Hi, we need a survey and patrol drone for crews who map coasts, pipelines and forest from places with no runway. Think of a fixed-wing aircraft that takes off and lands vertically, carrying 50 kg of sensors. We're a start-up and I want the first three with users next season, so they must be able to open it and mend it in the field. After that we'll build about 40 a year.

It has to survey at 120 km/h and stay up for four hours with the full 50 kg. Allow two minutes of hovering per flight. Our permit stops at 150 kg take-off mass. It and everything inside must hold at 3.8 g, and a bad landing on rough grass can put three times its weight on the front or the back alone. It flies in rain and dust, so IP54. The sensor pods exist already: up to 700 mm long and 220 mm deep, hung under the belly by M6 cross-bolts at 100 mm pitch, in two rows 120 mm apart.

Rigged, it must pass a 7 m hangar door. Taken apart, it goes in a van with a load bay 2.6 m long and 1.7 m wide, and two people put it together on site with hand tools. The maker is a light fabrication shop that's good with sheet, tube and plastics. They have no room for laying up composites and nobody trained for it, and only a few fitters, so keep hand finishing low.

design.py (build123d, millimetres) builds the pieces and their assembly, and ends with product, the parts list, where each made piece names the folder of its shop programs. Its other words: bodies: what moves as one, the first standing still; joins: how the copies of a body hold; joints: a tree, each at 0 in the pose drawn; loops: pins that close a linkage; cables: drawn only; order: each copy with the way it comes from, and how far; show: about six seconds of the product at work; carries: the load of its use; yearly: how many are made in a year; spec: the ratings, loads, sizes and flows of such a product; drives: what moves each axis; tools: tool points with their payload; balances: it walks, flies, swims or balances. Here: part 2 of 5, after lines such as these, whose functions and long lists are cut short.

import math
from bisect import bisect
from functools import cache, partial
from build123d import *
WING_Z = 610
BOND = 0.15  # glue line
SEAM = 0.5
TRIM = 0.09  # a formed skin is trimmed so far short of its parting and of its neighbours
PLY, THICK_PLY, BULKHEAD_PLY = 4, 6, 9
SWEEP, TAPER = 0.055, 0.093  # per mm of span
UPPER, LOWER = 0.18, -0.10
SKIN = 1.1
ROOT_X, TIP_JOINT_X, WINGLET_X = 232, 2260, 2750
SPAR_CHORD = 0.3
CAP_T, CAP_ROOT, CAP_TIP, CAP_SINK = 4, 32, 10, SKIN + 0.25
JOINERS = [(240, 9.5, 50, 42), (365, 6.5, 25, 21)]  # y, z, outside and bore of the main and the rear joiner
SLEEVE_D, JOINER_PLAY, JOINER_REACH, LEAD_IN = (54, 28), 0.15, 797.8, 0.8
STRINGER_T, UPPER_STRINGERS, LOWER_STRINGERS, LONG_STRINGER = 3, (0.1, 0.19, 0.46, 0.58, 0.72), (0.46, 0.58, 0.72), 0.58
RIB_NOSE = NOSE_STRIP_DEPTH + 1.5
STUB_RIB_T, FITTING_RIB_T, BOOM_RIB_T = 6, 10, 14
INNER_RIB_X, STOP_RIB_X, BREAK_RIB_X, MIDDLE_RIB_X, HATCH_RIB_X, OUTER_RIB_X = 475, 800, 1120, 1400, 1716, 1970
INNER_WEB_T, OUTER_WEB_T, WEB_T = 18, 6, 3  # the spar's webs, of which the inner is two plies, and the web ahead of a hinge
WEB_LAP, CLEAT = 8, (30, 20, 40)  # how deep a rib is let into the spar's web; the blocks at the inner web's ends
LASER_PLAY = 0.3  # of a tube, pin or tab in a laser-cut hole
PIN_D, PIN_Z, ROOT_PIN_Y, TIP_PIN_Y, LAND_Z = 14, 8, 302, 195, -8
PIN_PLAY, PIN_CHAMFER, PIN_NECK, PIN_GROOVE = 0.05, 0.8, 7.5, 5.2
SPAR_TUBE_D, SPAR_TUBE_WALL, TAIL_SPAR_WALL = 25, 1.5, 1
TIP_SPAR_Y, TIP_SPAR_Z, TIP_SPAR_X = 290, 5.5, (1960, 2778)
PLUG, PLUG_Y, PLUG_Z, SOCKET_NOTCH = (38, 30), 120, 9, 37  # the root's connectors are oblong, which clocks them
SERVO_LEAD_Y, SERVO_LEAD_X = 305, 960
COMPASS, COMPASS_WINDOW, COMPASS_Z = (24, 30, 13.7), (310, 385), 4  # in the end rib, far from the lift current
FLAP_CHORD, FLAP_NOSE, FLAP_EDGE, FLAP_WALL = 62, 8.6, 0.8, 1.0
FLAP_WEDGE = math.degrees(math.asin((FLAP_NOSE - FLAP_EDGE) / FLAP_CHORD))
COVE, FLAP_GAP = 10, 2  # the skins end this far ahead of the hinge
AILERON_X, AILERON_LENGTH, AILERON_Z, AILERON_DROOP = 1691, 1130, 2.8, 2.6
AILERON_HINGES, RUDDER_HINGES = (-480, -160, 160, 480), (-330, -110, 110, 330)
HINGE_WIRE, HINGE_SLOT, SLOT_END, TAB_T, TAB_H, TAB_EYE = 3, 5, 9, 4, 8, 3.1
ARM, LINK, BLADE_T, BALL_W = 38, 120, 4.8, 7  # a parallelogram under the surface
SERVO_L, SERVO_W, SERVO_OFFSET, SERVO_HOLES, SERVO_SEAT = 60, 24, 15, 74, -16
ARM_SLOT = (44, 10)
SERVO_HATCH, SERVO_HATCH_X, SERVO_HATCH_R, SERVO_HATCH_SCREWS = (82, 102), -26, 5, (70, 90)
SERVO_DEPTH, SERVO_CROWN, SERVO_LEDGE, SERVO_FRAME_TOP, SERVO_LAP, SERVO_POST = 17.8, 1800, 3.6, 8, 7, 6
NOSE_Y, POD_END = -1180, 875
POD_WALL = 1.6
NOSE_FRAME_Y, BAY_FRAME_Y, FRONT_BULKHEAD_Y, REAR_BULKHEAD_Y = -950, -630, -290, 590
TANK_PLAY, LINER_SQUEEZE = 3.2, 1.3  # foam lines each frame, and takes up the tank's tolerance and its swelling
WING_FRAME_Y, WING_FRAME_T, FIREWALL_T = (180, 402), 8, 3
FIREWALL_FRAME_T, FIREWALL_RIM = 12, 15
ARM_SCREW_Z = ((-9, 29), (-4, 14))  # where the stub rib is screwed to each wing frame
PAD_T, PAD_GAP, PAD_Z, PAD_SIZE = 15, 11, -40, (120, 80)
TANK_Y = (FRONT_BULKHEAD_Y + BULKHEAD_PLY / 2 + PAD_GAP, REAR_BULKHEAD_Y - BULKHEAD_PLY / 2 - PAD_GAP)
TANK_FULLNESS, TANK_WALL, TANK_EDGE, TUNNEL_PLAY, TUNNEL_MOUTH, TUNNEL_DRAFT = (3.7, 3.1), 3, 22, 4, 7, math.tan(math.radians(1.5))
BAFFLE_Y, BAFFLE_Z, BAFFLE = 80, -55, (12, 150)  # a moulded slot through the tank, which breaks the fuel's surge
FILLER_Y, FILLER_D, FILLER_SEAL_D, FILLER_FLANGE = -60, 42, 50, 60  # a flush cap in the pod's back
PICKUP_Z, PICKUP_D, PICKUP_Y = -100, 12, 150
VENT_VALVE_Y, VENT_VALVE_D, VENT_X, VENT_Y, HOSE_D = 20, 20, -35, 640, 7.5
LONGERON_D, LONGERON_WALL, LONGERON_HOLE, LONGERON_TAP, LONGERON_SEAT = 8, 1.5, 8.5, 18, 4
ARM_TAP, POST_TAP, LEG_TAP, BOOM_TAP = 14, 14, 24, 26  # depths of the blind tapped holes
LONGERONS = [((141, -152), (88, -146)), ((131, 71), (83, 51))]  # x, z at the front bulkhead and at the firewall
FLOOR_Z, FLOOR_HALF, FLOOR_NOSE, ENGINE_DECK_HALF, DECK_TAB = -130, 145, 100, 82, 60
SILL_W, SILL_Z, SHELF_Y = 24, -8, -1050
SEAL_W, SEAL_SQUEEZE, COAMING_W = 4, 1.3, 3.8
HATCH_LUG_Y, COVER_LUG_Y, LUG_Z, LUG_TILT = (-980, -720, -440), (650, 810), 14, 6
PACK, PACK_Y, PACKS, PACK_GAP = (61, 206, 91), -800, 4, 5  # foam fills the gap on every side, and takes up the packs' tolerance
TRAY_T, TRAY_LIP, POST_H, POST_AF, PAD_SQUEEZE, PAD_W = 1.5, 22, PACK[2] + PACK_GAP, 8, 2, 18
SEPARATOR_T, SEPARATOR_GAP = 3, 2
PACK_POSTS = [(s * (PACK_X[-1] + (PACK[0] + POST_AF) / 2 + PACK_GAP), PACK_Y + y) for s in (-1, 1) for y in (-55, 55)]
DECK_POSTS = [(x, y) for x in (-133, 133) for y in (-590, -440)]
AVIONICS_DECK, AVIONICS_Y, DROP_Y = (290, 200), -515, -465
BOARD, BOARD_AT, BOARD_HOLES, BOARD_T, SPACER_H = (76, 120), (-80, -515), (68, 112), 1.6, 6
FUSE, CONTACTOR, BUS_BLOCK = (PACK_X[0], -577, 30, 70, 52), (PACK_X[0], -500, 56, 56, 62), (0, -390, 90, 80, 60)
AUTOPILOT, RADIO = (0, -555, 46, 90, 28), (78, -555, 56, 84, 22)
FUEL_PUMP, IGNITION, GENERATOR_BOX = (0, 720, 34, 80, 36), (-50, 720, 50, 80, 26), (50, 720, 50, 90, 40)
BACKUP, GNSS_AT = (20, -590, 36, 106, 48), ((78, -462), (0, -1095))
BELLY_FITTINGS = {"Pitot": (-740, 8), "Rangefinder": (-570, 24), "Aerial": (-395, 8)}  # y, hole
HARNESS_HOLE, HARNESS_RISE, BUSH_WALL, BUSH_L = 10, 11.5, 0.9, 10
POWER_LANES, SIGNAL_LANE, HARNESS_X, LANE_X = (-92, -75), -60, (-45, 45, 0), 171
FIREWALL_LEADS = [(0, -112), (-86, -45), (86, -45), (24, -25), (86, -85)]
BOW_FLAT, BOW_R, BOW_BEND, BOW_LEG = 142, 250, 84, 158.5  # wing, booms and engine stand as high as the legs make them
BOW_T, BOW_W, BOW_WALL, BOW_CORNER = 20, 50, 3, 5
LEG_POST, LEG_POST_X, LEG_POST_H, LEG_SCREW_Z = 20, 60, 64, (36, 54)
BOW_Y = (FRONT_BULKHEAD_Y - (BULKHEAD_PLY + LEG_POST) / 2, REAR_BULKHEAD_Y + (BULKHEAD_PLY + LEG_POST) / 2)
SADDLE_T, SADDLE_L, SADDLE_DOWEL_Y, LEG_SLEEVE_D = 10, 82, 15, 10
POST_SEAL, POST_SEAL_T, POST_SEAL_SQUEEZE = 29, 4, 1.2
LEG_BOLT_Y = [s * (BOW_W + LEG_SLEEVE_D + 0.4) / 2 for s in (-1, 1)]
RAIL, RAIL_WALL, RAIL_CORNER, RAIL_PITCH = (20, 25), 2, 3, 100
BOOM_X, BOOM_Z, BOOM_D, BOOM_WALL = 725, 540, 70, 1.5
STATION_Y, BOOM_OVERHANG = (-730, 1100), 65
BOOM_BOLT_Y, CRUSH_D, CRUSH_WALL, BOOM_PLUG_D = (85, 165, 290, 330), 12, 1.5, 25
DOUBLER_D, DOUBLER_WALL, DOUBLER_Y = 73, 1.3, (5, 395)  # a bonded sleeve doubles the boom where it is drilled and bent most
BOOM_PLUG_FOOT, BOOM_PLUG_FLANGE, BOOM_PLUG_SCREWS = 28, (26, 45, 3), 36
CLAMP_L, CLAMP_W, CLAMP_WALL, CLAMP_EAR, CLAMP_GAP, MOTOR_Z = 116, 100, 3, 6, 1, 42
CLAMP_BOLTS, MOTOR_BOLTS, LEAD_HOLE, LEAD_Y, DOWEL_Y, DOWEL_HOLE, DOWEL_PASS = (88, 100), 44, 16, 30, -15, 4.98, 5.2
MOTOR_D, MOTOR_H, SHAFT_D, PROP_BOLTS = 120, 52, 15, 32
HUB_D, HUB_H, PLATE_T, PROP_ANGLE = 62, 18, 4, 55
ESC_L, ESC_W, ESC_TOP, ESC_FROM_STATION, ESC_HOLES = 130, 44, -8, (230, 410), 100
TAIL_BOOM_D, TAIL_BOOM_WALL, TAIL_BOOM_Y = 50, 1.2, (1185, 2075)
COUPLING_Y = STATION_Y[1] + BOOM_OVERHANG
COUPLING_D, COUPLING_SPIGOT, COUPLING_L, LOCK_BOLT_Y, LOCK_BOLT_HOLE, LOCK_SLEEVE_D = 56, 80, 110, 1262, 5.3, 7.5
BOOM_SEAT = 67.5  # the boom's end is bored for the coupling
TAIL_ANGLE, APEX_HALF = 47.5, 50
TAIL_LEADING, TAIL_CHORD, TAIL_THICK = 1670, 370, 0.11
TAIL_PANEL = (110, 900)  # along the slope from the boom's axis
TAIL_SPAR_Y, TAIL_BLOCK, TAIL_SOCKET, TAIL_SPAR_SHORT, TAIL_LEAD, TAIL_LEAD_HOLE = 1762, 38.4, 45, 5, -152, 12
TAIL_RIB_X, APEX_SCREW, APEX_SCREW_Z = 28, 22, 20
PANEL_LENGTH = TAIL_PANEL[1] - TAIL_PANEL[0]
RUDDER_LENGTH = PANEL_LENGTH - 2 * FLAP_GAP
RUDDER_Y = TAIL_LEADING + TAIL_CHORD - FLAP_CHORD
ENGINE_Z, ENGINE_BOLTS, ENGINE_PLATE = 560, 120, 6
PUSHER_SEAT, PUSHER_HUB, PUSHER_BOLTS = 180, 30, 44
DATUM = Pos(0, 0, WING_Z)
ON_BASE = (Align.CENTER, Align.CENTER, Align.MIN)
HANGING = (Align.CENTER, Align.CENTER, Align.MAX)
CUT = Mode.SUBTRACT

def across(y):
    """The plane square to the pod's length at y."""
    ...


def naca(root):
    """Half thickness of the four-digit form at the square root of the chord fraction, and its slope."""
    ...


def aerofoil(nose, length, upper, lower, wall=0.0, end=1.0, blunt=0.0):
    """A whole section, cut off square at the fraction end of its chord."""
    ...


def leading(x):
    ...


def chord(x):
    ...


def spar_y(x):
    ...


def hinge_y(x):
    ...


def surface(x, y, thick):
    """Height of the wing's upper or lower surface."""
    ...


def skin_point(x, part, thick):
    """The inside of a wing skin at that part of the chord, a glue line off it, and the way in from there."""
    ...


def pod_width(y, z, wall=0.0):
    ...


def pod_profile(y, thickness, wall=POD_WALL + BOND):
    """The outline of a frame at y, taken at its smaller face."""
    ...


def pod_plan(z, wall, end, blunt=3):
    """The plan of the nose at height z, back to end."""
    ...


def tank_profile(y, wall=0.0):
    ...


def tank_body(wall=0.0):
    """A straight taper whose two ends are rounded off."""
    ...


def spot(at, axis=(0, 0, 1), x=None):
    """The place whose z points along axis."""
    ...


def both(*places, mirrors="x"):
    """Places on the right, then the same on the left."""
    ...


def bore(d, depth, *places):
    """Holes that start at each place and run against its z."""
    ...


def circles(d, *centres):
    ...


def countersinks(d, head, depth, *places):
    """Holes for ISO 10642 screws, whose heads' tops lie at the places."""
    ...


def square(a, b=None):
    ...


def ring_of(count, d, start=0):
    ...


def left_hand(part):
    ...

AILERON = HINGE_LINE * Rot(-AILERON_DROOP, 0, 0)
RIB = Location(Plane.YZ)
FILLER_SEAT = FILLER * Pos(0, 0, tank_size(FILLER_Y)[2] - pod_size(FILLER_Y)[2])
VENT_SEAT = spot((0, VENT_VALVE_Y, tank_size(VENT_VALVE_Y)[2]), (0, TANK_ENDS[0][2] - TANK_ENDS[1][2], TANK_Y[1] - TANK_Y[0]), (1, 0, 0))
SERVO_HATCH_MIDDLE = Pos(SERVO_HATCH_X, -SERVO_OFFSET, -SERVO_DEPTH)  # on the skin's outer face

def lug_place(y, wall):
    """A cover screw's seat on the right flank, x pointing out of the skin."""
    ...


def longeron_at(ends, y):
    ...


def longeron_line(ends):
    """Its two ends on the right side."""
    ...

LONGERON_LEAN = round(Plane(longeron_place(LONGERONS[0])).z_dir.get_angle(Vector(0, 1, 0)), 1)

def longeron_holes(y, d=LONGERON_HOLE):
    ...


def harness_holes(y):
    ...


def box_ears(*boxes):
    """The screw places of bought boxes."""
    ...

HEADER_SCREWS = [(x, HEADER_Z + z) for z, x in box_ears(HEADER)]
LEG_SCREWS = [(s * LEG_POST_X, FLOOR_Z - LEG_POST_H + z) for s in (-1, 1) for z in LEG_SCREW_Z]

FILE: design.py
def bulkhead(y, holes=(), lanes=()):
    """A vapour wall at one end of the tank bay. Leads and hoses are potted where they pass it; the sealant is left undrawn"""
    with BuildPart() as wall:
        with BuildSketch():
            add(pod_profile(y, BULKHEAD_PLY))
            longeron_holes(y)
            harness_holes(y)
            circles(5.5, *LEG_SCREWS)
            for d, *centres in holes:
                circles(d, *centres)
            for width, z in lanes:
                with Locations(*((s * (LANE_X + 20), z) for s in (-1, 1))):
                    SlotCenterToCenter(40, width, mode=CUT)
        extrude(amount=BULKHEAD_PLY / 2, both=True)
    return wall.part


def make_front_bulkhead():
    return bulkhead(FRONT_BULKHEAD_Y, lanes=[(12, POWER_LANES[0]), (12, POWER_LANES[1]), (8, SIGNAL_LANE)])


def make_rear_bulkhead():
    return bulkhead(REAR_BULKHEAD_Y, [(PICKUP_D + 4, (0, PICKUP_Z)), (4.5, *HEADER_SCREWS)])


def wing_frame(y, screws):
    """A ring round the tank, with an arm into each wing root."""
    top, bottom = surface(ROOT_X, y, UPPER) - 3, surface(ROOT_X, y, LOWER) + 3
    reach = ROOT_X - STUB_RIB_T
    with BuildPart() as frame:
        with BuildSketch():
            add(pod_profile(y, WING_FRAME_T))
            with Locations((0, (top + bottom) / 2)):
                Rectangle(2 * reach, top - bottom)
            add(Face(tank_profile(y - WING_FRAME_T / 2, -TANK_PLAY)), mode=CUT)
            with Locations(*((s * (reach - 48), (top + bottom) / 2) for s in (-1, 1))):
                SlotOverall(52, top - bottom - 24, mode=CUT)
            longeron_holes(y)
            harness_holes(y)
        extrude(amount=WING_FRAME_T / 2, both=True)
        bore(4, ARM_TAP, *(spot((s * reach, z, 0), (s, 0, 0)) for s in (-1, 1) for z in screws))
    return frame.part


def make_front_wing_frame():
    return wing_frame(WING_FRAME_Y[0], ARM_SCREW_Z[0])


def make_rear_wing_frame():
    return wing_frame(WING_FRAME_Y[1], ARM_SCREW_Z[1])


FIREWALL_FRAME_Y = POD_END - FIREWALL_T - FIREWALL_FRAME_T / 2
FIREWALL_BOLTS = [(s * x, z) for s in (-1, 1) for x, z in (*((round(pod_width(POD_END, z, POD_WALL + FIREWALL_RIM / 2), 1), z) for z in (-25, -105)), (45, -165))]


def make_firewall_frame():
    """The firewall is bolted to it, and it is bonded into the belly, under the sills and the deck."""
    x, z = longeron_at(LONGERONS[0], FIREWALL_FRAME_Y)
    with BuildSketch(mode=Mode.PRIVATE) as bay:
        add(pod_profile(FIREWALL_FRAME_Y, FIREWALL_FRAME_T, POD_WALL + FIREWALL_RIM))
        with Locations((0, FLOOR_Z)):
            Rectangle(500, 300, align=(Align.CENTER, Align.MIN), mode=Mode.INTERSECT)
    with BuildPart() as frame:
        with BuildSketch():
            add(pod_profile(FIREWALL_FRAME_Y, FIREWALL_FRAME_T, POD_WALL + TRIM))
            add(bay.sketch, mode=CUT)
            with Locations((0, SILL_Z)):
                Rectangle(500, 300, align=(Align.CENTER, Align.MIN), mode=CUT)
            with Locations(*(Pos(s * x, z) * Rot(0, 0, -90 + s * 60) * Pos(10, 0) for s in (-1, 1))):
                SlotCenterToCenter(20, LONGERON_D + 2, mode=CUT)
            with Locations((0, FLOOR_Z - 27)):
                SlotOverall(60, 26, mode=CUT)
            circles(4.5, *FIREWALL_BOLTS)
        extrude(amount=FIREWALL_FRAME_T / 2, both=True)
    return frame.part


def make_firewall():
    y = POD_END - FIREWALL_T / 2
    with BuildPart() as wall:
        with BuildSketch():
            add(pod_profile(y, FIREWALL_T))
            circles(8.8, *((x, ENGINE_Z - WING_Z + z) for x, z in square(ENGINE_BOLTS)))
            circles(12, *FIREWALL_LEADS)
            circles(4.5, *FIREWALL_BOLTS)
            longeron_holes(y, 6.6)
            with Locations((0, FLOOR_Z + PLY / 2)):
                Rectangle(DECK_TAB + LASER_PLAY, PLY + LASER_PLAY, mode=CUT)
        extrude(amount=FIREWALL_T / 2, both=True)
    return wall.part


def tube(d, wall, length):
    with BuildPart() as part:
        with BuildSketch():
            Circle(d / 2)
            Circle(d / 2 - wall, mode=CUT)
        extrude(amount=length)
    return part.part


def longeron_length(ends):
    front, rear = longeron_line(ends)
    return math.floor((rear - front).length)


def longeron(ends):
    """Its mitred end butts on the firewall, and is tapped for the screw that draws the two together."""
    with BuildPart() as rod:
        with Locations((0, 0, -longeron_length(ends))):
            add(tube(LONGERON_D, LONGERON_WALL, longeron_length(ends) + 1))
        split(bisect_by=Plane(Rot(0, LONGERON_LEAN, 0)), keep=Keep.BOTTOM)
        bore(6, LONGERON_TAP + 1, (0, 0, 1))
    return rod.part


def make_lower_longeron():
    return longeron(LONGERONS[0])


def make_upper_longeron():
    return longeron(LONGERONS[1])


def tunnel(y, z, width, height):
    """A way across the tank, with draft from its middle to both sides."""
    def section(x):
        grow = 2 * abs(x) * TUNNEL_DRAFT
        shape = Circle((width + grow) / 2, mode=Mode.PRIVATE) if width == height else SlotOverall(height + grow, width + grow, mode=Mode.PRIVATE)
        return spot((x, y, z), (1, 0, 0), (0, 0, -1)) * shape.wire()

    return Solid.make_loft([section(x) for x in (-ROOT_X, 0, ROOT_X)], ruled=True)


def tank_blank(wall=0.0):
    """The tank's outside or, with wall, its room. The joiners pass through it in two tunnels, and a third is its baffle."""
    ways = [*((y, z, d + 2 * TUNNEL_PLAY, d + 2 * TUNNEL_PLAY) for y, z, d, _ in JOINERS), (BAFFLE_Y, BAFFLE_Z, *BAFFLE)]
    tunnels = [tunnel(y, z, width + 2 * wall, height + 2 * wall) for y, z, width, height in ways]
    with BuildPart() as blank:
        add(tank_body(wall))
        add(tunnels, mode=CUT)
        mouths = [e for e in blank.edges() if e.bounding_box().size.X < 40 and 100 < abs(e.center().X) and 0 < e.center().Y < WING_FRAME_Y[1] and e.length < ROOT_X]
        fillet(mouths, TUNNEL_MOUTH - wall)
    return blank.part


def make_tank():
    outside, room = tank_blank(), tank_blank(TANK_WALL)
    with BuildPart() as tank:
        add(outside)
        add(room, mode=CUT)
        bore(FILLER_SEAL_D, 8, FILLER_SEAT * Pos(0, 0, 1))
        bore(VENT_VALVE_D, 8, VENT_SEAT * Pos(0, 0, 1))
        bore(PICKUP_D, 8, spot((0, TANK_Y[1] + 1, PICKUP_Z), (0, 1, 0)))
    return tank.part


def pad(size, thickness):
    with BuildPart() as foam:
        with BuildSketch():
            RectangleRounded(*size, 5)
        extrude(amount=thickness)
    return foam.part


def make_tank_pad():
    return pad(PAD_SIZE, PAD_T)


def make_battery_pad():
    return pad((PACKS * PACK[0] - 10, PAD_W), PACK_GAP + PAD_SQUEEZE)


def make_pack_separator():
    return pad((PACK[1] - 16, PACK[2] - 12), SEPARATOR_T)


def make_floor():
    front, back = NOSE_FRAME_Y - THICK_PLY / 2, FRONT_BULKHEAD_Y - BULKHEAD_PLY / 2
    right = [(FLOOR_NOSE, front), (FLOOR_NOSE, front + 13), (FLOOR_HALF, front + 93), (FLOOR_HALF, back)]
    with BuildPart() as floor:
        with BuildSketch():
            Polygon(*right, *((-x, y) for x, y in right[::-1]), align=None)
            circles(4.5, *PACK_POSTS, *DECK_POSTS, *box_ears(FUSE, CONTACTOR, BUS_BLOCK, BACKUP))
            with Locations((0, DROP_Y), (0, BELLY_FITTINGS["Rangefinder"][0])):
                RectangleRounded(44, 44, 8, mode=CUT)
            with Locations((0, PACK_Y)), GridLocations(100, 0, 2, 1):
                RectangleRounded(76, 160, 20, mode=CUT)
        extrude(amount=PLY)
    return floor.part


def make_engine_deck():
    front, back = REAR_BULKHEAD_Y + BULKHEAD_PLY / 2, POD_END - FIREWALL_T
    with BuildPart() as deck:
        with BuildSketch():
            with Locations((0, (front + back) / 2)):
                Rectangle(2 * ENGINE_DECK_HALF, back - front)
            with Locations((0, back)):
                Rectangle(DECK_TAB, 2 * FIREWALL_T)
            circles(4.5, *box_ears(FUEL_PUMP, IGNITION, GENERATOR_BOX))
            circles(HARNESS_HOLE, (VENT_X, VENT_Y))
            with Locations((0, back - 55)):
                SlotOverall(110, 50, mode=CUT)
        extrude(amount=PLY)
    return deck.part


BOARD_SCREWS = [(BOARD_AT[0] + x, BOARD_AT[1] + y) for x, y in square(*BOARD_HOLES)]


def make_avionics_deck():
    with BuildPart() as deck:
        with BuildSketch():
            with Locations((0, AVIONICS_Y)):
                RectangleRounded(*AVIONICS_DECK, 12)
            circles(4.5, *DECK_POSTS, *box_ears(AUTOPILOT, RADIO))
            circles(3.4, *BOARD_SCREWS)
            with Locations((0, DROP_Y)):
                RectangleRounded(44, 44, 8, mode=CUT)
        extrude(amount=PLY)
    return deck.part


def make_power_board():
    with BuildPart() as board:
        with BuildSketch():
            Rectangle(*BOARD)
            circles(3.2, *square(*BOARD_HOLES))
        extrude(amount=BOARD_T)
    return board.part


LUGS = both(*(lug_place(y, POD_WALL) for y in HATCH_LUG_Y + COVER_LUG_Y), mirrors="y")
LUG_PEG = Pos(-14, 0, SILL_Z + THICK_PLY - LUG_Z)
LUG_FACE = Rot(0, 90 - LUG_TILT, 0) * Pos(0, 0, -0.25)


def peg_holes(front, back):
    circles(5.5, *((p.X, p.Y) for p in ((lug * LUG_PEG).position for lug in LUGS) if front < p.Y < back))


def make_sill():
    back = FRONT_BULKHEAD_Y - BULKHEAD_PLY / 2
    with BuildSketch(mode=Mode.PRIVATE) as opening:
        add(pod_plan(SILL_Z, POD_WALL + SILL_W, back + 5))
        with Locations((0, SHELF_Y)):
            Rectangle(500, 900, align=(Align.CENTER, Align.MIN), mode=Mode.INTERSECT)
    with BuildPart() as sill:
        with BuildSketch():
            add(pod_plan(SILL_Z, POD_WALL + 2 * BOND, back))
            add(opening.sketch, mode=CUT)
            peg_holes(NOSE_Y, back)
        extrude(amount=THICK_PLY)
    return sill.part


def make_rear_sill():
    ends = (REAR_BULKHEAD_Y + BULKHEAD_PLY / 2, POD_END - FIREWALL_T)
    outer = [(pod_width(y, SILL_Z, POD_WALL + BOND), y) for y in ends]
    with BuildPart() as sill:
        with BuildSketch():
            Polygon(*outer, *((x - SILL_W, y) for x, y in outer[::-1]), align=None)
            peg_holes(*ends)
        extrude(amount=THICK_PLY / 2, both=True)
    return sill.part


# The hatch squeezes a foam strip against a coaming, along the sill and over the front bulkhead. Depths under the skin's outer face:
SEAL_FACES = (POD_WALL - SEAL_SQUEEZE, POD_WALL - SEAL_SQUEEZE + SEAL_W)
COAMING_FACES = (SEAL_FACES[1], SEAL_FACES[1] + COAMING_W)
SEAL_Z, ARCH_Y = SILL_Z + THICK_PLY, FRONT_BULKHEAD_Y - (BULKHEAD_PLY + THICK_PLY) / 2


def sill_strip(outer, inner):
    back, middle = FRONT_BULKHEAD_Y - BULKHEAD_PLY / 2, SEAL_Z + THICK_PLY / 2
    with BuildPart() as strip:
        with BuildSketch():
            add(pod_plan(middle, outer, back, 0.3))
            add(pod_plan(middle, inner, back + 5, 0.3), mode=CUT)
        extrude(amount=THICK_PLY)
    return strip.part


def arch_strip(outer, inner):
    with BuildPart() as strip:
        with BuildSketch():
            add(pod_profile(ARCH_Y, THICK_PLY / 3, outer))
            add(pod_profile(ARCH_Y, THICK_PLY / 3, inner), mode=CUT)
            with Locations((0, SEAL_Z + THICK_PLY)):
                Rectangle(500, 300, align=(Align.CENTER, Align.MAX), mode=CUT)
        extrude(amount=THICK_PLY / 2, both=True)
    return strip.part


def make_hatch_seal():
    return sill_strip(*SEAL_FACES)


def make_hatch_coaming():
    return sill_strip(*COAMING_FACES)


def make_arch_seal():
    return arch_strip(*SEAL_FACES)


def make_arch_coaming():
    return arch_strip(COAMING_FACES[0], COAMING_FACES[1] + COAMING_W)


def make_cover_lug():
    with BuildPart() as lug:
        with Locations(LUG_PEG):
            Box(14, 18, 20, align=ON_BASE)
            fillet(lug.edges().filter_by(Axis.Z), 2)
            Cylinder(2.5, 5, align=HANGING)
        with Locations(LUG_FACE):
            Cylinder(5, 12, align=HANGING)
        bore(5, 11, LUG_FACE)
    return lug.part


TRAY_W, TRAY_L = 2 * PACK_POSTS[-1][0] + 16, PACK[1] + 2 * PACK_GAP


def make_battery_tray():
    with BuildPart() as tray:
        with BuildSketch(Plane.YZ):
            RectangleRounded(TRAY_L + 2 * TRAY_T, 3 * TRAY_LIP, 2 * TRAY_T, align=(Align.CENTER, Align.MIN))
            with Locations((0, TRAY_T)):
                RectangleRounded(TRAY_L, 3 * TRAY_LIP, TRAY_T, align=(Align.CENTER, Align.MIN), mode=CUT)
            Rectangle(2 * TRAY_L, 2 * TRAY_LIP, mode=Mode.INTERSECT)
        extrude(amount=TRAY_W / 2, both=True)
        bore(4.5, TRAY_T, *((x, y - PACK_Y, TRAY_T) for x, y in PACK_POSTS))
    return tray.part


def make_battery_clamp():
    with BuildPart() as clamp:
        with BuildSketch():
            RectangleRounded(TRAY_W + 6, 134, 12)
            circles(4.5, *((x, y - PACK_Y) for x, y in PACK_POSTS))
            with GridLocations(0, 78, 1, 2):
                SlotOverall(TRAY_W - 70, 30, mode=CUT)
        extrude(amount=BULKHEAD_PLY)
    return clamp.part


def make_deck_post():
    with BuildPart() as post:
        with BuildSketch():
            RegularPolygon(POST_AF / 2, 6, major_radius=False)
        extrude(amount=POST_H)
        bore(4, POST_TAP, spot((0, 0, POST_H)), spot((0, 0, 0), (0, 0, -1)))
    return post.part


def make_leg_post():
    with BuildPart() as post:
        Box(LEG_POST, LEG_POST, LEG_POST_H, align=ON_BASE)
        bore(8, LEG_TAP, spot((0, 0, 0), (0, 0, -1)))
        bore(5, LEG_POST, *(spot((0, LEG_POST / 2, z), (0, 1, 0)) for z in LEG_SCREW_Z))
    return post.part


BOW_FOOT = Pos(BOW_FLAT, 0, -BOW_T / 2 - BOW_R) * Rot(0, BOW_BEND, 0) * Pos(BOW_LEG, 0, BOW_R) * Rot(0, -90, 0)  # z runs up the leg


def make_bow():
    with BuildPart() as bow:
        with BuildLine(Plane.XZ) as path:
            flat = Line((0, -BOW_T / 2), (BOW_FLAT, -BOW_T / 2))
            bend = JernArc(flat @ 1, flat % 1, BOW_R, -BOW_BEND)
            PolarLine(bend @ 1, BOW_LEG, -BOW_BEND)
        with BuildSketch(Plane.YZ), Locations((0, -BOW_T / 2)):
            RectangleRounded(BOW_W, BOW_T, BOW_CORNER)
            RectangleRounded(BOW_W - 2 * BOW_WALL, BOW_T - 2 * BOW_WALL, BOW_CORNER - BOW_WALL, mode=CUT)
        sweep(path=path.wire())
        mirror(about=Plane.YZ)
        bore(DOWEL_PASS, BOW_T / 2, *((s * LEG_POST_X, SADDLE_DOWEL_Y, 0) for s in (-1, 1)))
    return bow.part


def make_bow_saddle():
    with BuildPart() as saddle:
        Box(LEG_POST, SADDLE_L, SADDLE_T, align=ON_BASE)
        countersinks(9, 17.9, SADDLE_T, spot((0, 0, 0), (0, 0, -1)))
        bore(6, SADDLE_T, *((0, y, SADDLE_T) for y in LEG_BOLT_Y))
        bore(DOWEL_HOLE, SADDLE_T, (0, SADDLE_DOWEL_Y, SADDLE_T))
    return saddle.part


def make_post_seal():
    """It shuts the avionics bay round a front leg post. The corners of its hole are relieved, so that they don't tear."""
    hole = LEG_POST - 2 * POST_SEAL_SQUEEZE
    with BuildPart() as seal:
        with BuildSketch():
            RectangleRounded(POST_SEAL, POST_SEAL, 5)
            Rectangle(hole, hole, mode=CUT)
            circles(POST_SEAL_SQUEEZE, *square(hole))
        extrude(amount=-POST_SEAL_T)
    return seal.part


RAIL_ENDS = (BOW_Y[0] - SADDLE_L / 2 - 4, BOW_Y[1] + SADDLE_L / 2 + 4)
RAIL_BOLT_Y = [y + dy for y in BOW_Y for dy in LEG_BOLT_Y]
RAIL_HOLES = [sum(BOW_Y) / 2 + k * RAIL_PITCH for k in range(-3, 4)]


def make_payload_rail():
    with BuildPart() as rail:
        with BuildSketch(across(RAIL_ENDS[1])):
            RectangleRounded(*RAIL, RAIL_CORNER)
            RectangleRounded(*(v - 2 * RAIL_WALL for v in RAIL), RAIL_CORNER - RAIL_WALL, mode=CUT)
        extrude(amount=RAIL_ENDS[1] - RAIL_ENDS[0])
        bore(LEG_SLEEVE_D + 0.1, RAIL[1], *((0, y, RAIL[1] / 2) for y in RAIL_BOLT_Y))
        bore(6.6, RAIL[0], *(spot((RAIL[0] / 2, y, 0), (1, 0, 0)) for y in RAIL_HOLES))
    return rail.part


def make_leg_sleeve():
    """It keeps the screw from crushing the rail, and locates the bow; it stops short of the saddle, so that the bow is squeezed"""
    return tube(LEG_SLEEVE_D, CRUSH_WALL, RAIL[1] + BOW_T - 0.5)


# ---------------------------------------------------------------- inside wing and tail
# Ribs lie in their own XY plane, with the wing's y along X and its z along Y.

def wing_profile(x, end_y=None, wall=SKIN + BOND):
    return Face(aerofoil(leading(x), chord(x), UPPER, LOWER, wall, (end_y - leading(x)) / chord(x) if end_y else 0.91))


def windows(x, *spans, margin=8, head=None):
    """Lightening holes between two places on the chord; head is the margin above, if that is more."""
    for y0, y1 in spans:
        top, bottom = min((surface(x, y, UPPER), surface(x, y, LOWER)) for y in (y0, y1))
        top += margin - (head or margin)
        high = min(round(top - bottom) - 2 * margin, y1 - y0 - 2)
        with Locations(((y0 + y1) / 2, round((top + bottom) / 2))):
            SlotOverall(y1 - y0, high, mode=CUT)


def blunt_nose(y):
    """Room for the nose strip, at a leading edge at y."""
    with Locations((y + RIB_NOSE, 0)):
        Rectangle(40, 80, align=(Align.MAX, Align.CENTER), mode=CUT)


# piece: its ends, and its depth at each
STRINGERS = {"Inner stringer": ((ROOT_X + FITTING_RIB_T + 1, BOOM_X - BOOM_RIB_T / 2 - 1), (12, 12)),
             "Outer stringer": ((BOOM_X + BOOM_RIB_T / 2 + 1, OUTER_RIB_X - PLY / 2 - 1), (16, 10)),
             "Lower stringer": ((BOOM_X + BOOM_RIB_T / 2 + 1, MIDDLE_RIB_X - PLY / 2 - 1), (12, 12))}
STRINGER_RUNS = [*((name, part, UPPER) for name in ("Inner stringer", "Outer stringer") for part in UPPER_STRINGERS),
                 *(("Inner stringer", part, LOWER) for part in LOWER_STRINGERS), ("Lower stringer", LONG_STRINGER, LOWER)]


def stringer_edge(x, part, thick):
    """Upper stringers stand square to the skin, and lower ones upright, as the ribs are lowered over them."""
    at, inward = skin_point(x, part, thick)
    return at, inward if thick > 0 else Vector(0, 0, 1)


def stringer_depth(name, x):
    (x0, x1), (first, last) = STRINGERS[name]
    return first + (last - first) * (x - x0) / (x1 - x0)


def stringer_place(name, part, thick):
    (start, inward), (end, _) = (stringer_edge(x, part, thick) for x in STRINGERS[name][0])
    return spot(start, (end - start).cross(inward), end - start)


def stringer(name):
    (x0, x1), depths = STRINGERS[name]
    with BuildPart() as strip:
        with BuildSketch():
            Polygon((0, 0), (x1 - x0, 0), (x1 - x0, depths[1]), (0, depths[0]), align=None)
        extrude(amount=STRINGER_T / 2, both=True)
    return strip.part


def make_inner_stringer():
    return stringer("Inner stringer")


def make_outer_stringer():
    return stringer("Outer stringer")


def make_lower_stringer():
    return stringer("Lower stringer")


def stringer_notches(x):
    for name, part, thick in STRINGER_RUNS:
        if STRINGERS[name][0][0] < x < STRINGERS[name][0][1]:
            at, inward = stringer_edge(x, part, thick)
            with Locations(Pos(at.Y, at.Z) * Rot(0, 0, math.degrees(math.atan2(inward.Z, inward.Y)))):
                Rectangle(2 * (stringer_depth(name, x) + 0.2), STRINGER_T + 0.5, mode=CUT)


def between_stringers(x):
    """The spans of chord between the three rear stringers."""
    places = [round(leading(x) + part * chord(x)) for part in UPPER_STRINGERS[2:]]
    return [(a + 8, b - 10) for a, b in zip(places, places[1:])]


def cap_width(x):
    return CAP_ROOT + (CAP_TIP - CAP_ROOT) * (x - ROOT_X) / (TIP_JOINT_X - ROOT_X)


def cap_z(x, thick):
    """The middle of the upper or lower spar cap."""
    return thick * chord(x) / 2 - math.copysign(CAP_SINK + CAP_T / 2, thick)


def cap_notches(x, radius=0.0):
    for thick in (UPPER, LOWER):
        with Locations((spar_y(x), cap_z(x, thick) + math.copysign(10 - CAP_T / 2 - 0.1, thick))):
            width = math.ceil(cap_width(x) + 0.8 + 2 * radius)
            RectangleRounded(width, 20, radius, mode=CUT) if radius else Rectangle(width, 20, mode=CUT)


def web_middle(x):
    return (cap_z(x, UPPER) + cap_z(x, LOWER)) / 2


def lap_z(x):
    """The floor of the notch in the spar's web that a rib lies in."""
    return cap_z(x, UPPER) - CAP_T / 2 - WEB_LAP


def lands(width, top, *places):
    """Notches milled up into a rib's lower edge."""
    with Locations(*((y, top - 15) for y in places)):
        RectangleRounded(width, 30, 3.2, mode=CUT)


def sleeve_holes():
    for (y, z, *_), d in zip(JOINERS, SLEEVE_D):
        circles(d + LASER_PLAY, (y, z))


def light_rib(x, end_y, spans, extra=None):
    """A plywood rib, slotted over the spar's web and notched for the stringers."""
    with BuildPart() as rib:
        with BuildSketch():
            add(wing_profile(x + PLY / 2, end_y))
            cap_notches(x)
            stringer_notches(x)
            blunt_nose(leading(x))
            with Locations((spar_y(x), lap_z(x) + 0.1)):
                Rectangle((INNER_WEB_T if x < BOOM_X else OUTER_WEB_T) + 0.5, 60, align=(Align.CENTER, Align.MAX), mode=CUT)
            windows(x, (round(leading(x) + 0.12 * chord(x)), round(spar_y(x)) - 20), head=stringer_depth("Inner stringer" if x < BOOM_X else "Outer stringer", x) + 3)
            windows(x, *spans)
            if extra:
                extra()
        extrude(amount=PLY / 2, both=True)
    return rib.part


def before_web(x):
    return hinge_y(x) - COVE - WEB_T - 1.25


def make_inner_rib():
    return light_rib(INNER_RIB_X, None, [between_stringers(INNER_RIB_X)[0], (412, 455)], sleeve_holes)


def make_stop_rib():
    return light_rib(STOP_RIB_X, None, [*between_stringers(STOP_RIB_X), (408, 450)])


def make_break_rib():
    return light_rib(BREAK_RIB_X, None, [(228, 268), *between_stringers(BREAK_RIB_X)])


def make_middle_rib():
    return light_rib(MIDDLE_RIB_X, before_web(MIDDLE_RIB_X), [(234, 272), *between_stringers(MIDDLE_RIB_X)])


def make_hatch_rib():
    return light_rib(HATCH_RIB_X, before_web(HATCH_RIB_X), [(240, 276), *between_stringers(HATCH_RIB_X)])


def tip_spar_hole(d=SPAR_TUBE_D):
    circles(d + LASER_PLAY, (TIP_SPAR_Y, TIP_SPAR_Z))


def make_outer_rib():
    return light_rib(OUTER_RIB_X, before_web(OUTER_RIB_X), [(318, 385)], partial(tip_spar_hole, SLEEVE_D[1]))


FRAME_SCREWS = [(y, z) for y, heights in zip(WING_FRAME_Y, ARM_SCREW_Z) for z in heights]


def plug_hole():
    with Locations((PLUG_Y, PLUG_Z)):
        SlotOverall(*PLUG, mode=CUT)


def make_stub_rib():
    with BuildPart() as rib:
        with BuildSketch():
            add(wing_profile(ROOT_X, wall=POD_WALL + BOND))
            for y, z, d, _ in JOINERS:
                circles(d, (y, z))
            circles(PIN_D, (ROOT_PIN_Y, PIN_Z))
            plug_hole()
            circles(4.5, *FRAME_SCREWS)
            windows(ROOT_X, (58, 94), (418, 470))
        extrude(amount=STUB_RIB_T / 2, both=True)
    return rib.part


def fitting_rib(x, end_y, pin_y, features):
    """The milled rib at an end of the wing panel: a lock pin enters it, and the tip of a screw from below stands in the pin's groove."""
    with BuildPart() as rib:
        with BuildSketch():
            add(wing_profile(x + FITTING_RIB_T / 2, end_y))
            cap_notches(x, 3.2)
            circles(PIN_D, (pin_y, PIN_Z))
            lands(16, LAND_Z, pin_y)
            features()
        extrude(amount=FITTING_RIB_T / 2, both=True)
        bore(5, PIN_Z - LAND_Z, spot((pin_y, LAND_Z, 0), (0, -1, 0)))
    return rib.part


ROOT_RIB_X, END_RIB_X = ROOT_X + FITTING_RIB_T / 2, TIP_JOINT_X - FITTING_RIB_T / 2


def make_root_rib():
    def features():
        sleeve_holes()
        plug_hole()
        circles(8.5, *FRAME_SCREWS)  # room for the heads of the stub rib's screws
        windows(ROOT_RIB_X, (56, 94), (316, 345), (414, 472), margin=6)

    return fitting_rib(ROOT_RIB_X, None, ROOT_PIN_Y, features)


def make_end_rib():
    def features():
        tip_spar_hole(SLEEVE_D[1])
        windows(END_RIB_X, COMPASS_WINDOW, margin=6)

    return fitting_rib(END_RIB_X, hinge_y(END_RIB_X) - COVE - 0.5, TIP_PIN_Y, features)

def make_boom_rib():
    with BuildPart() as rib:
        with BuildSketch():
            add(wing_profile(BOOM_X + BOOM_RIB_T / 2, JOINERS[1][0] + 26))
            cap_notches(BOOM_X, 3.2)
            blunt_nose(leading(BOOM_X))
            sleeve_holes()
            lands(CRUSH_D + 7, LAND_Z, *BOOM_BOLT_Y)
            with Locations((PLUG_Y, -12.9)):
                RectangleRounded(SOCKET_NOTCH, 50, 3.2, mode=CUT)  # the boom's socket
            with Locations((sum(BOOM_BOLT_Y[2:]) / 2, 10)):
                SlotOverall(38, 22, rotation=90, mode=CUT)
        extrude(amount=BOOM_RIB_T / 2, both=True)
        bore(8, BOOM_TAP, *(spot((y, LAND_Z, 0), (0, -1, 0)) for y in BOOM_BOLT_Y))
    return rib.part


def tip_rib(x, spans, pin):
    with BuildPart() as rib:
        with BuildSketch():
            add(wing_profile(x + THICK_PLY / 2))
            tip_spar_hole()
            windows(x, *spans)
            if pin:
                circles(PIN_D + LASER_PLAY, (TIP_PIN_Y, PIN_Z))
        extrude(amount=THICK_PLY / 2, both=True)
    return rib.part


TIP_RIB_X = (TIP_JOINT_X + THICK_PLY / 2, WINGLET_X - THICK_PLY / 2)


def make_tip_root_rib():
    return tip_rib(TIP_RIB_X[0], [(216, 266), (315, 385)], True)


def make_winglet_rib():
    return tip_rib(TIP_RIB_X[1], [(195, 266), (315, 380)], False)


SPAR_RATE = SWEEP - SPAR_CHORD * TAPER
SPAR_STRETCH = math.hypot(1, SPAR_RATE)
INNER_WEB, OUTER_WEB = (ROOT_X + FITTING_RIB_T, BOOM_X - BOOM_RIB_T / 2), (BOOM_X + BOOM_RIB_T / 2, TIP_JOINT_X - FITTING_RIB_T)


def spar_web(ends, thickness, laps, leads=()):
    along = lambda x: (x - ends[0]) * SPAR_STRETCH
    x0, x1 = ends[0] + 0.2, ends[1] - 0.2
    edge = lambda x, thick: (along(x), cap_z(x, thick) - math.copysign(CAP_T / 2 + 0.05, thick))
    with BuildPart() as web:
        with BuildSketch():
            Polygon(edge(x0, LOWER), edge(x1, LOWER), edge(x1, UPPER), edge(x0, UPPER), align=None)
            with Locations(*((along(x), lap_z(x) - 0.1) for x in laps)):
                Rectangle(PLY + 0.5, 60, align=(Align.CENTER, Align.MIN), mode=CUT)
            for x in leads:
                circles(8, (along(x), web_middle(x)))
        extrude(amount=thickness / 2, both=True)
    return web.part


def make_inner_web():
    return spar_web(INNER_WEB, INNER_WEB_T / 2, [INNER_RIB_X])


def cleat_section():
    length, width, _ = CLEAT
    with BuildSketch() as section:
        Polygon((0, 0), (0, -width), (length, length * SPAR_RATE - width), (length, length * SPAR_RATE), align=None)
    return section.sketch


def make_web_cleat():
    """It passes the shear of the inner web into a rib."""
    with BuildPart() as cleat:
        extrude(cleat_section(), amount=CLEAT[2] / 2, both=True)
    return cleat.part


def make_outer_web():
    return spar_web(OUTER_WEB, OUTER_WEB_T, [STOP_RIB_X, BREAK_RIB_X, MIDDLE_RIB_X, HATCH_RIB_X, OUTER_RIB_X], [SERVO_LEAD_X])


def make_spar_cap():
    length = TIP_JOINT_X - ROOT_X - 1
    with BuildPart() as cap:
        with BuildSketch():
            Polygon((0, -CAP_ROOT / 2), (length, -CAP_TIP / 2), (length, CAP_TIP / 2), (0, CAP_ROOT / 2), align=None)
        extrude(amount=CAP_T / 2, both=True)
    return cap.part


def make_tip_spar():
    with BuildPart() as spar:
        add(tube(SPAR_TUBE_D, SPAR_TUBE_WALL, TIP_SPAR_X[1] - TIP_SPAR_X[0]))
        chamfer(spar.edges().filter_by(GeomType.CIRCLE).group_by(SortBy.RADIUS)[-1], LEAD_IN)
    return spar.part


TAIL_SPAR_LENGTH = TAIL_PANEL[1] + TAIL_SOCKET - TAIL_SPAR_SHORT


TAIL_SPAR_CROSS = TAIL_PANEL[1] + APEX_SCREW - TAIL_SPAR_SHORT


def make_tail_spar():
    with BuildPart() as spar:
        add(tube(SPAR_TUBE_D, TAIL_SPAR_WALL, TAIL_SPAR_LENGTH))
        bore(4.2, SPAR_TUBE_D + 2, spot((SPAR_TUBE_D / 2 + 1, 0, TAIL_SPAR_CROSS), (1, 0, 0)))
    return spar.part


PIN_LENGTH, PIN_CROSS = STUB_RIB_T + FITTING_RIB_T + 2, STUB_RIB_T + FITTING_RIB_T / 2


def make_lock_pin():
    with BuildPart() as pin:
        Cylinder((PIN_D - PIN_PLAY) / 2, PIN_LENGTH, align=ON_BASE)
        chamfer(pin.edges().sort_by(Axis.Z)[-1], PIN_CHAMFER)
        Cylinder(PIN_D / 2 + 3, 2, align=HANGING)
        with BuildSketch(Plane.XZ), Locations((PIN_NECK / 2, PIN_CROSS)):
            Rectangle(PIN_D, PIN_GROOVE, align=(Align.MIN, Align.CENTER))
        revolve(mode=CUT)
    return pin.part


def hinge_web(corners, hinges):
    """It closes the cove ahead of a control surface, and the hinge tabs pass through it."""
    with BuildPart() as web:
        with BuildSketch():
            Polygon(*corners, align=None)
            with Locations(*((x, 0) for x in hinges)):
                Rectangle(TAB_T + LASER_PLAY, TAB_H + LASER_PLAY, mode=CUT)
        extrude(amount=WEB_T / 2, both=True)
    return web.part


def make_aileron_web():
    def corner(x, thick):
        y = hinge_y(x) - COVE - 1
        at = (AILERON.inverse() * DATUM * Pos(x, y, surface(x, y, thick) - math.copysign(SKIN + 0.1, thick))).position
        return at.X, at.Z

    inner, outer = BREAK_RIB_X + PLY / 2 + 0.3, TIP_JOINT_X - FITTING_RIB_T - 0.2
    return hinge_web([corner(inner, LOWER), corner(outer, LOWER), corner(outer, UPPER), corner(inner, UPPER)], AILERON_HINGES)


def make_rudder_web():
    half = TAIL_THICK * TAIL_CHORD * naca(math.sqrt(1 - (FLAP_CHORD + COVE + 1) / TAIL_CHORD))[0] - SKIN - BOND
    return hinge_web([(i * PANEL_LENGTH / 2, j * half) for i, j in ((-1, -1), (1, -1), (1, 1), (-1, 1))], RUDDER_HINGES)


def make_tail_rib():
    with BuildPart() as rib:
        with BuildSketch():
            end = 1 - (FLAP_CHORD + COVE + WEB_T + 1) / TAIL_CHORD
            add(Face(aerofoil(TAIL_LEADING - RUDDER_Y, TAIL_CHORD, TAIL_THICK, -TAIL_THICK, SKIN + BOND, end)))
            blunt_nose(TAIL_LEADING - RUDDER_Y)
            circles(SPAR_TUBE_D + LASER_PLAY, (TAIL_SPAR_Y - RUDDER_Y, 0))
            with Locations((TAIL_SPAR_Y - RUDDER_Y - 44, 0), (-58, 0)):
                SlotOverall(42, 12, mode=CUT)
            with Locations((TAIL_LEAD + 10, 0)):
                SlotOverall(90, 20, mode=CUT)
        extrude(amount=PLY / 2, both=True)
    return rib.part


def crowned(depth, top):
    """A slab about the middle of a servo's hatch. Its lower face follows the skin, depth above the outer face."""
    half = SERVO_HATCH[1] / 2 + 2 * SERVO_LAP
    edge = depth + half ** 2 / (2 * SERVO_CROWN)
    with BuildPart(mode=Mode.PRIVATE) as slab:
        with BuildSketch(Plane.YZ):
            with BuildLine():
                ThreePointArc((-half, edge), (0, depth), (half, edge))
                Polyline((half, edge), (half, top), (-half, top), (-half, edge))
            make_face()
        extrude(amount=SERVO_HATCH[0], both=True)
    return slab.part


SERVO_HATCH_HEADS = [spot((x, y, SERVO_LEDGE - 2.8), (0, 0, -1)) for x, y in square(*SERVO_HATCH_SCREWS)]
SERVO_EARS = [s * SERVO_HOLES / 2 - SERVO_OFFSET for s in (-1, 1)]


def make_servo_frame():
    """It is bonded behind the skin's opening, and gives the hatch a ledge."""
    width, length = SERVO_HATCH
    slab = crowned(SKIN + BOND + TRIM, SERVO_FRAME_TOP)
    with BuildPart() as frame:
        with BuildSketch():
            RectangleRounded(width + 2 * (SERVO_LAP + SEAM), length + 2 * (SERVO_LAP + SEAM), SERVO_HATCH_R + SERVO_LAP)
            RectangleRounded(width - 2 * SERVO_LAP, length - 2 * SERVO_LAP, SERVO_HATCH_R, mode=CUT)
        extrude(amount=SERVO_FRAME_TOP)
        add(slab, mode=Mode.INTERSECT)
        with BuildSketch():
            RectangleRounded(width + 2 * SEAM, length + 2 * SEAM, SERVO_HATCH_R + SEAM)
        extrude(amount=SERVO_LEDGE, mode=CUT)
        with Locations(*((x, y, SERVO_LEDGE) for x, y in square(*SERVO_HATCH_SCREWS))):
            Cylinder(4.5, 7, align=ON_BASE)
        bore(4, 7, *((x, y, SERVO_LEDGE + 7) for x, y in square(*SERVO_HATCH_SCREWS)))
    return frame.part


@cache
def make_right_servo_hatch():
    slab, shaft = crowned(0, SERVO_LEDGE), SERVO_HATCH_MIDDLE.inverse()
    with BuildPart() as hatch:
        with BuildSketch():
            RectangleRounded(*SERVO_HATCH, SERVO_HATCH_R)
            with Locations((-SERVO_HATCH_X, SERVO_OFFSET)):
                SlotOverall(*ARM_SLOT, rotation=90, mode=CUT)
        extrude(amount=SERVO_LEDGE)
        add(slab, mode=Mode.INTERSECT)
        for y in SERVO_EARS:  # a post for each of the servo's ears, with a foot
            with BuildSketch(Plane(shaft * Pos(SERVO_SEAT, y, 0) * RIB)):
                Circle(5.5)
                Rectangle(11, SERVO_DEPTH - 2, align=(Align.CENTER, Align.MAX))
                Circle(2.2, mode=CUT)
            extrude(amount=-SERVO_POST)
            with Locations(shaft * Pos(SERVO_SEAT - SERVO_POST / 2, y, 2 - SERVO_DEPTH)):
                Box(3 * SERVO_POST, 11, 5, align=ON_BASE)
        countersinks(3.4, 6.7, 4, *SERVO_HATCH_HEADS)
    return hatch.part


def make_left_servo_hatch():
    return left_hand(make_right_servo_hatch())


def make_hinge_tab():
    neck = COVE + 1 + WEB_T
    with BuildPart() as tab:
        with BuildSketch():
            Circle(TAB_H / 2)
            Rectangle(neck, TAB_H, align=(Align.MAX, Align.CENTER))
            with Locations((-neck, 0)):
                Rectangle(4, TAB_H + 5, align=(Align.MAX, Align.CENTER))
            Circle(TAB_EYE / 2, mode=CUT)
        extrude(amount=TAB_T / 2, both=True)
    return tab.part


def flap_face(y, wall=0.0):
    """Half the thickness of a control surface, y behind its hinge."""
    wedge = math.radians(FLAP_WEDGE)
    return (FLAP_NOSE - wall) / math.cos(wedge) - y * math.tan(wedge)


def flap_section():
    with BuildSketch() as section:
        for wall, end, mode in ((0, FLAP_CHORD, Mode.ADD), (FLAP_WALL, FLAP_CHORD - 7, CUT)):
            touch = (FLAP_NOSE - wall) * math.sin(math.radians(FLAP_WEDGE))
            with BuildLine():
                sides = Polyline(*((y, s * flap_face(y, wall)) for y, s in ((touch, -1), (end, -1), (end, 1), (touch, 1))))
                ThreePointArc(sides @ 1, (wall - FLAP_NOSE, 0), sides @ 0)
            make_face(mode=mode)
        Rectangle(FLAP_WALL, 2 * FLAP_NOSE - FLAP_WALL)
        Circle(HINGE_WIRE / 2 + 0.1 + FLAP_WALL)
        Circle(HINGE_WIRE / 2 + 0.1, mode=CUT)
    return section.sketch


def flap(length, hinges):
    with BuildPart() as surface_:
        extrude(RIB * flap_section(), amount=length / 2, both=True)
        with BuildSketch(Plane.XY.rotated((FLAP_WEDGE, 0, 0))), Locations(*((x, SLOT_END - 15) for x in (0, *hinges))):
            SlotOverall(30, HINGE_SLOT, rotation=90)
        extrude(amount=2 * FLAP_NOSE, both=True, mode=CUT)
    return surface_.part


def make_aileron():
    return flap(AILERON_LENGTH, AILERON_HINGES)


def make_ruddervator():
    return flap(RUDDER_LENGTH, RUDDER_HINGES)


AILERON_WIRE, RUDDER_WIRE = TIP_JOINT_X - BREAK_RIB_X - PLY / 2 + 0.3, PANEL_LENGTH - 0.4  # each is shut in between its neighbours


def wire(length):
    with BuildPart() as pin:
        Cylinder(HINGE_WIRE / 2, length)
        chamfer(pin.edges().filter_by(GeomType.CIRCLE), LEAD_IN)
    return pin.part


def make_aileron_wire():
    return wire(AILERON_WIRE)


def make_rudder_wire():
    return wire(RUDDER_WIRE)


def make_horn():
    under = lambda y, more: (y, -flap_face(y) - more)
    with BuildPart() as horn:
        with BuildSketch(Plane.YZ):
            Polygon((-3, -3), (-1, -12), (-5.5, 2 - ARM), (5, -ARM - 3), under(28, 1.5), under(5, 1.5), (4.5, 0), align=None)
            Circle(4.5)
            with Locations((0, -ARM)):
                Circle(6)
            circles(HINGE_WIRE + 0.3, (0, 0))
            circles(4.2, (0, -ARM))
        extrude(amount=BLADE_T / 2, both=True)
        with BuildSketch(Plane.YZ):
            Polygon(under(2, 0.1), under(2, 2.6), under(34, 2.6), under(34, 0.1), align=None)
        extrude(amount=15, both=True)
    return horn.part


# ---------------------------------------------------------------- booms

BOOM_ENDS = (STATION_Y[0] - BOOM_OVERHANG, COUPLING_Y)
STATIONS = list(zip(STATION_Y, (1, -1)))  # y, and the way to the wing
ESC_Y = [y + way * d for y, way in STATIONS for d in ESC_FROM_STATION]
ESC_SCREW_Y = [y + s * ESC_HOLES / 2 for y in ESC_Y for s in (-1, 1)]
# y, diameter, and the walls that it passes: upper (1), lower (-1) or both (0)
DOUBLER_HOLES = [*((y, CRUSH_D + 0.1, 0) for y in BOOM_BOLT_Y), (PLUG_Y, BOOM_PLUG_D, 1), *((PLUG_Y + s * BOOM_PLUG_SCREWS / 2, 2.3, 1) for s in (-1, 1))]
BOOM_HOLES = [*DOUBLER_HOLES, *((y, 4.5, -1) for y in ESC_SCREW_Y),
              *((y + way * at, d, 0) for y, way in STATIONS for at, d in ((LEAD_Y, LEAD_HOLE), (DOWEL_Y, DOWEL_PASS)))]


def boom_tube(d, wall, ends):
    with BuildSketch(across(ends[1])) as section:
        Circle(d / 2)
        Circle(d / 2 - wall, mode=CUT)
    extrude(section.sketch, amount=ends[1] - ends[0])


def wall_holes(outside, holes):
    for y, d, wall in holes:
        bore(d, outside / 2 if wall else outside + 2, spot((0, y, (wall or 1) * (outside / 2 + 1)), (0, 0, wall or 1)))


def make_boom():
    with BuildPart() as boom:
        boom_tube(BOOM_D, BOOM_WALL, BOOM_ENDS)
        wall_holes(BOOM_D, BOOM_HOLES)
        bore(BOOM_SEAT, COUPLING_SPIGOT + 2, spot((0, COUPLING_Y, 0), (0, 1, 0), (1, 0, 0)))
    return boom.part


def make_boom_doubler():
    with BuildPart() as doubler:
        boom_tube(DOUBLER_D, DOUBLER_WALL, DOUBLER_Y)
        wall_holes(DOUBLER_D, DOUBLER_HOLES)
    return doubler.part


def make_tail_boom():
    edge = TAIL_BOOM_D / 2 + 1
    with BuildPart() as boom:
        boom_tube(TAIL_BOOM_D, TAIL_BOOM_WALL, TAIL_BOOM_Y)
        bore(SPAR_TUBE_D + 0.2, edge, spot((-edge, TAIL_SPAR_Y, 0), (-1, 0, 0)))
        bore(TAIL_LEAD_HOLE, edge, spot((-edge, RUDDER_Y + TAIL_LEAD, 0), (-1, 0, 0)))
        bore(LOCK_SLEEVE_D + 0.1, 2 * edge, (0, LOCK_BOLT_Y, edge))
    return boom.part


LOCK_SLEEVE_L = TAIL_BOOM_D - 0.6


def make_lock_sleeve():
    """It keeps the lock bolt from crushing the tail boom."""
    return tube(LOCK_SLEEVE_D, 1, LOCK_SLEEVE_L)


CRUSH_LENGTH = WING_Z + LAND_Z - BOOM_Z + DOUBLER_D / 2


def make_crush_sleeve():
    return tube(CRUSH_D, CRUSH_WALL, CRUSH_LENGTH)


def clamp_section():
    radius, deck = BOOM_D / 2, MOTOR_BOLTS / 2 + 11
    with BuildSketch() as section:
        Rectangle(2 * deck, MOTOR_Z, align=(Align.CENTER, Align.MIN))
        with Locations((-deck / 2 - 5.5, 0), (deck / 2 + 5.5, 0)):
            Rectangle(deck - 17, MOTOR_Z - PLATE_T, align=(Align.CENTER, Align.MIN), mode=CUT)
        Circle(radius + CLAMP_WALL)
        Rectangle(CLAMP_W, 2 * CLAMP_EAR + CLAMP_GAP)
        Circle(radius, mode=CUT)
        with Locations((0, CLAMP_GAP / 2)):
            Rectangle(2 * CLAMP_W, CLAMP_W, align=(Align.CENTER, Align.MAX), mode=CUT)
        fillet(section.vertices(), 0.6)
    return section.sketch


def make_motor_clamp():
    """Half of a station's clamp, y toward the wing"""
    with BuildPart() as clamp:
        extrude(Plane.XZ * clamp_section(), amount=CLAMP_L / 2, both=True)
        bore(5.5, 20, *((x, y, MOTOR_Z) for x, y in square(MOTOR_BOLTS)), *((x, y, 10) for x, y in square(*CLAMP_BOLTS)))
        bore(9.5, 20, *((x, y, MOTOR_Z - PLATE_T) for x, y in square(MOTOR_BOLTS)))
        bore(LEAD_HOLE, 20, (0, LEAD_Y, MOTOR_Z))
        bore(DOWEL_HOLE, 20, (0, DOWEL_Y, MOTOR_Z))
    return clamp.part


COUPLING_STOP, COUPLING_BORE, COUPLING_THROAT = TAIL_BOOM_Y[0] - COUPLING_Y, TAIL_BOOM_D + 0.15, 44
COUPLING_PLUG, COUPLING_HOLLOW, COUPLING_FLANGE = BOOM_SEAT - 0.12, 62, 3
COUPLING_OUTSIDE = [(COUPLING_PLUG - 2, -COUPLING_SPIGOT), (COUPLING_PLUG, 1 - COUPLING_SPIGOT), (COUPLING_PLUG, 0), (BOOM_D, 0), (BOOM_D, COUPLING_FLANGE),
                    (COUPLING_D, COUPLING_FLANGE), (COUPLING_D, COUPLING_L - 0.5), (COUPLING_D - 1, COUPLING_L)]  # diameter, z
COUPLING_INSIDE = [(COUPLING_BORE + 2, COUPLING_L), (COUPLING_BORE, COUPLING_L - 1), (COUPLING_BORE, COUPLING_STOP), (COUPLING_THROAT, COUPLING_STOP),
                   (COUPLING_THROAT, -COUPLING_FLANGE), (COUPLING_HOLLOW, -COUPLING_FLANGE), (COUPLING_HOLLOW, -COUPLING_SPIGOT)]


COUPLING_DOWEL = STATION_Y[1] - DOWEL_Y - COUPLING_Y
COUPLING_DOWELS = [Rot(0, 0, s * TAIL_ANGLE) * spot((BOOM_D / 2, 0, COUPLING_DOWEL), (1, 0, 0)) for s in (-1, 1)]  # for the right and the left boom


def make_tail_coupling():
    """It slides into the boom, where the dowels of the rear motor clamps lock it."""
    with BuildPart() as coupling:
        with BuildSketch(Plane.XZ):
            Polygon(*((d / 2, z) for d, z in COUPLING_OUTSIDE + COUPLING_INSIDE), align=None)
        revolve()
        bore(LOCK_BOLT_HOLE, BOOM_D, spot((BOOM_D / 2, 0, LOCK_BOLT_Y - COUPLING_Y), (1, 0, 0)))
        bore(DOWEL_PASS, BOOM_D, *COUPLING_DOWELS)
    return coupling.part


def hub_plate(d, centre, screw, places):
    with BuildPart() as plate:
        with BuildSketch():
            Circle(d / 2)
            Circle(centre / 2, mode=CUT)
            circles(screw, *places)
        extrude(amount=PLATE_T)
    return plate.part


def make_rotor_plate():
    return hub_plate(PROP_BOLTS + 22, 10, 5.5, ring_of(4, PROP_BOLTS, 45))


def make_pusher_plate():
    return hub_plate(PUSHER_BOLTS + 20, 12, 6.6, ring_of(6, PUSHER_BOLTS))


# ---------------------------------------------------------------- bought parts

HEADS = {3: (5.5, 2.5), 4: (7, 3), 5: (8.5, 4), 6: (10, 5), 8: (13, 6)}  # ISO 4762: head, key
CAP_SCREWS = [(3, 10), (3, 16), (4, 16), (4, 20), (4, 25), (5, 12), (5, 14), (5, 20), (5, 30), (5, 65), (6, 20), (6, 45), (6, 55), (8, 16), (8, 120)]
NUTS = {3: (5.5, 2.4, 4), 4: (7, 3.2, 5), 5: (8, 4.7, 6.2), 8: (13, 6.8, 9.2)}  # ISO 10511: across flats, hexagon, height


def hexagon(flats, z, height, mode=Mode.ADD):
    with BuildSketch(Plane.XY.offset(z)) as section:
        RegularPolygon(flats / 2, 6, major_radius=False)
    extrude(section.sketch, amount=height, mode=mode)


def rounds(*steps, place=Location(), mode=Mode.ADD):
    """Cylinders (diameter, from, to) along the z of place."""
    for d, z0, z1 in steps:
        with Locations(place * Pos(0, 0, z0)):
            Cylinder(d / 2, z1 - z0, align=ON_BASE, mode=mode)


@cache
def cap_screw(d, length):
    with BuildPart() as screw:
        rounds((HEADS[d][0], 0, d), (d, -length, 0))
        hexagon(HEADS[d][1], 0.45 * d, d, CUT)
    return screw.part


@cache
def domed_screw(d, length, head, height):
    with BuildPart() as screw:
        rounds((head, 0, height))
        fillet(screw.edges().sort_by(Axis.Z)[-1], 0.75 * height)
        rounds((d, -length, 0))
        hexagon(0.6 * d, 0.4 * height, height, CUT)
    return screw.part


@cache
def countersunk_screw(d, length, head):
    with BuildPart() as screw:
        Cone(d / 2, head / 2, (head - d) / 2, align=HANGING)
        rounds((d, -length, 0))
        hexagon(0.64 * d, -0.36 * d, d, CUT)
    return screw.part


def make_bonding_nut():
    with BuildPart() as nut:
        rounds((16, 0, 1))
        hexagon(7, 1, 3.2)
        rounds((4, 0, 4.2), mode=CUT)
    return nut.part


@cache
def lock_nut(d):
    flats, body, height = NUTS[d]
    with BuildPart() as nut:
        hexagon(flats, 0, body)
        rounds((0.9 * flats, body, height))
        rounds((d, 0, height), mode=CUT)
    return nut.part


def thin_nut(d, flats):
    with BuildPart() as nut:
        hexagon(flats, 0, d / 2)
        rounds((d, 0, d / 2), mode=CUT)
    return nut.part


def turned(*steps, hole=None):
    with BuildPart() as part:
        rounds(*steps)
        if hole:
            rounds(hole, mode=CUT)
    return part.part


def make_mount_foot(d, height, thread, stud, tapped):
    return turned((d - 0.6, 0, 2), (thread, -stud, 0))


def make_mount_rubber(d, height, thread, stud, tapped):
    return turned((d, 2, height - 2), hole=(1.6 * thread, height - tapped - 1, height))


def make_mount_top(d, height, thread, stud, tapped):
    return turned((d - 0.6, height - 2, height), (1.6 * thread, height - tapped - 1, height), hole=(thread, height - tapped, height))


def make_foot():
    with BuildPart() as foot:
        with BuildSketch(Plane.XZ), Locations((0, 24)):
            SlotOverall(BOW_T + 57, BOW_T + 4, rotation=90)
        extrude(amount=BOW_W / 2 + 2, both=True)
        split(bisect_by=Plane.XY.offset(20), keep=Keep.BOTTOM)
        with BuildSketch():
            RectangleRounded(BOW_T, BOW_W, BOW_CORNER)
        extrude(amount=20, mode=CUT)
    return foot.part
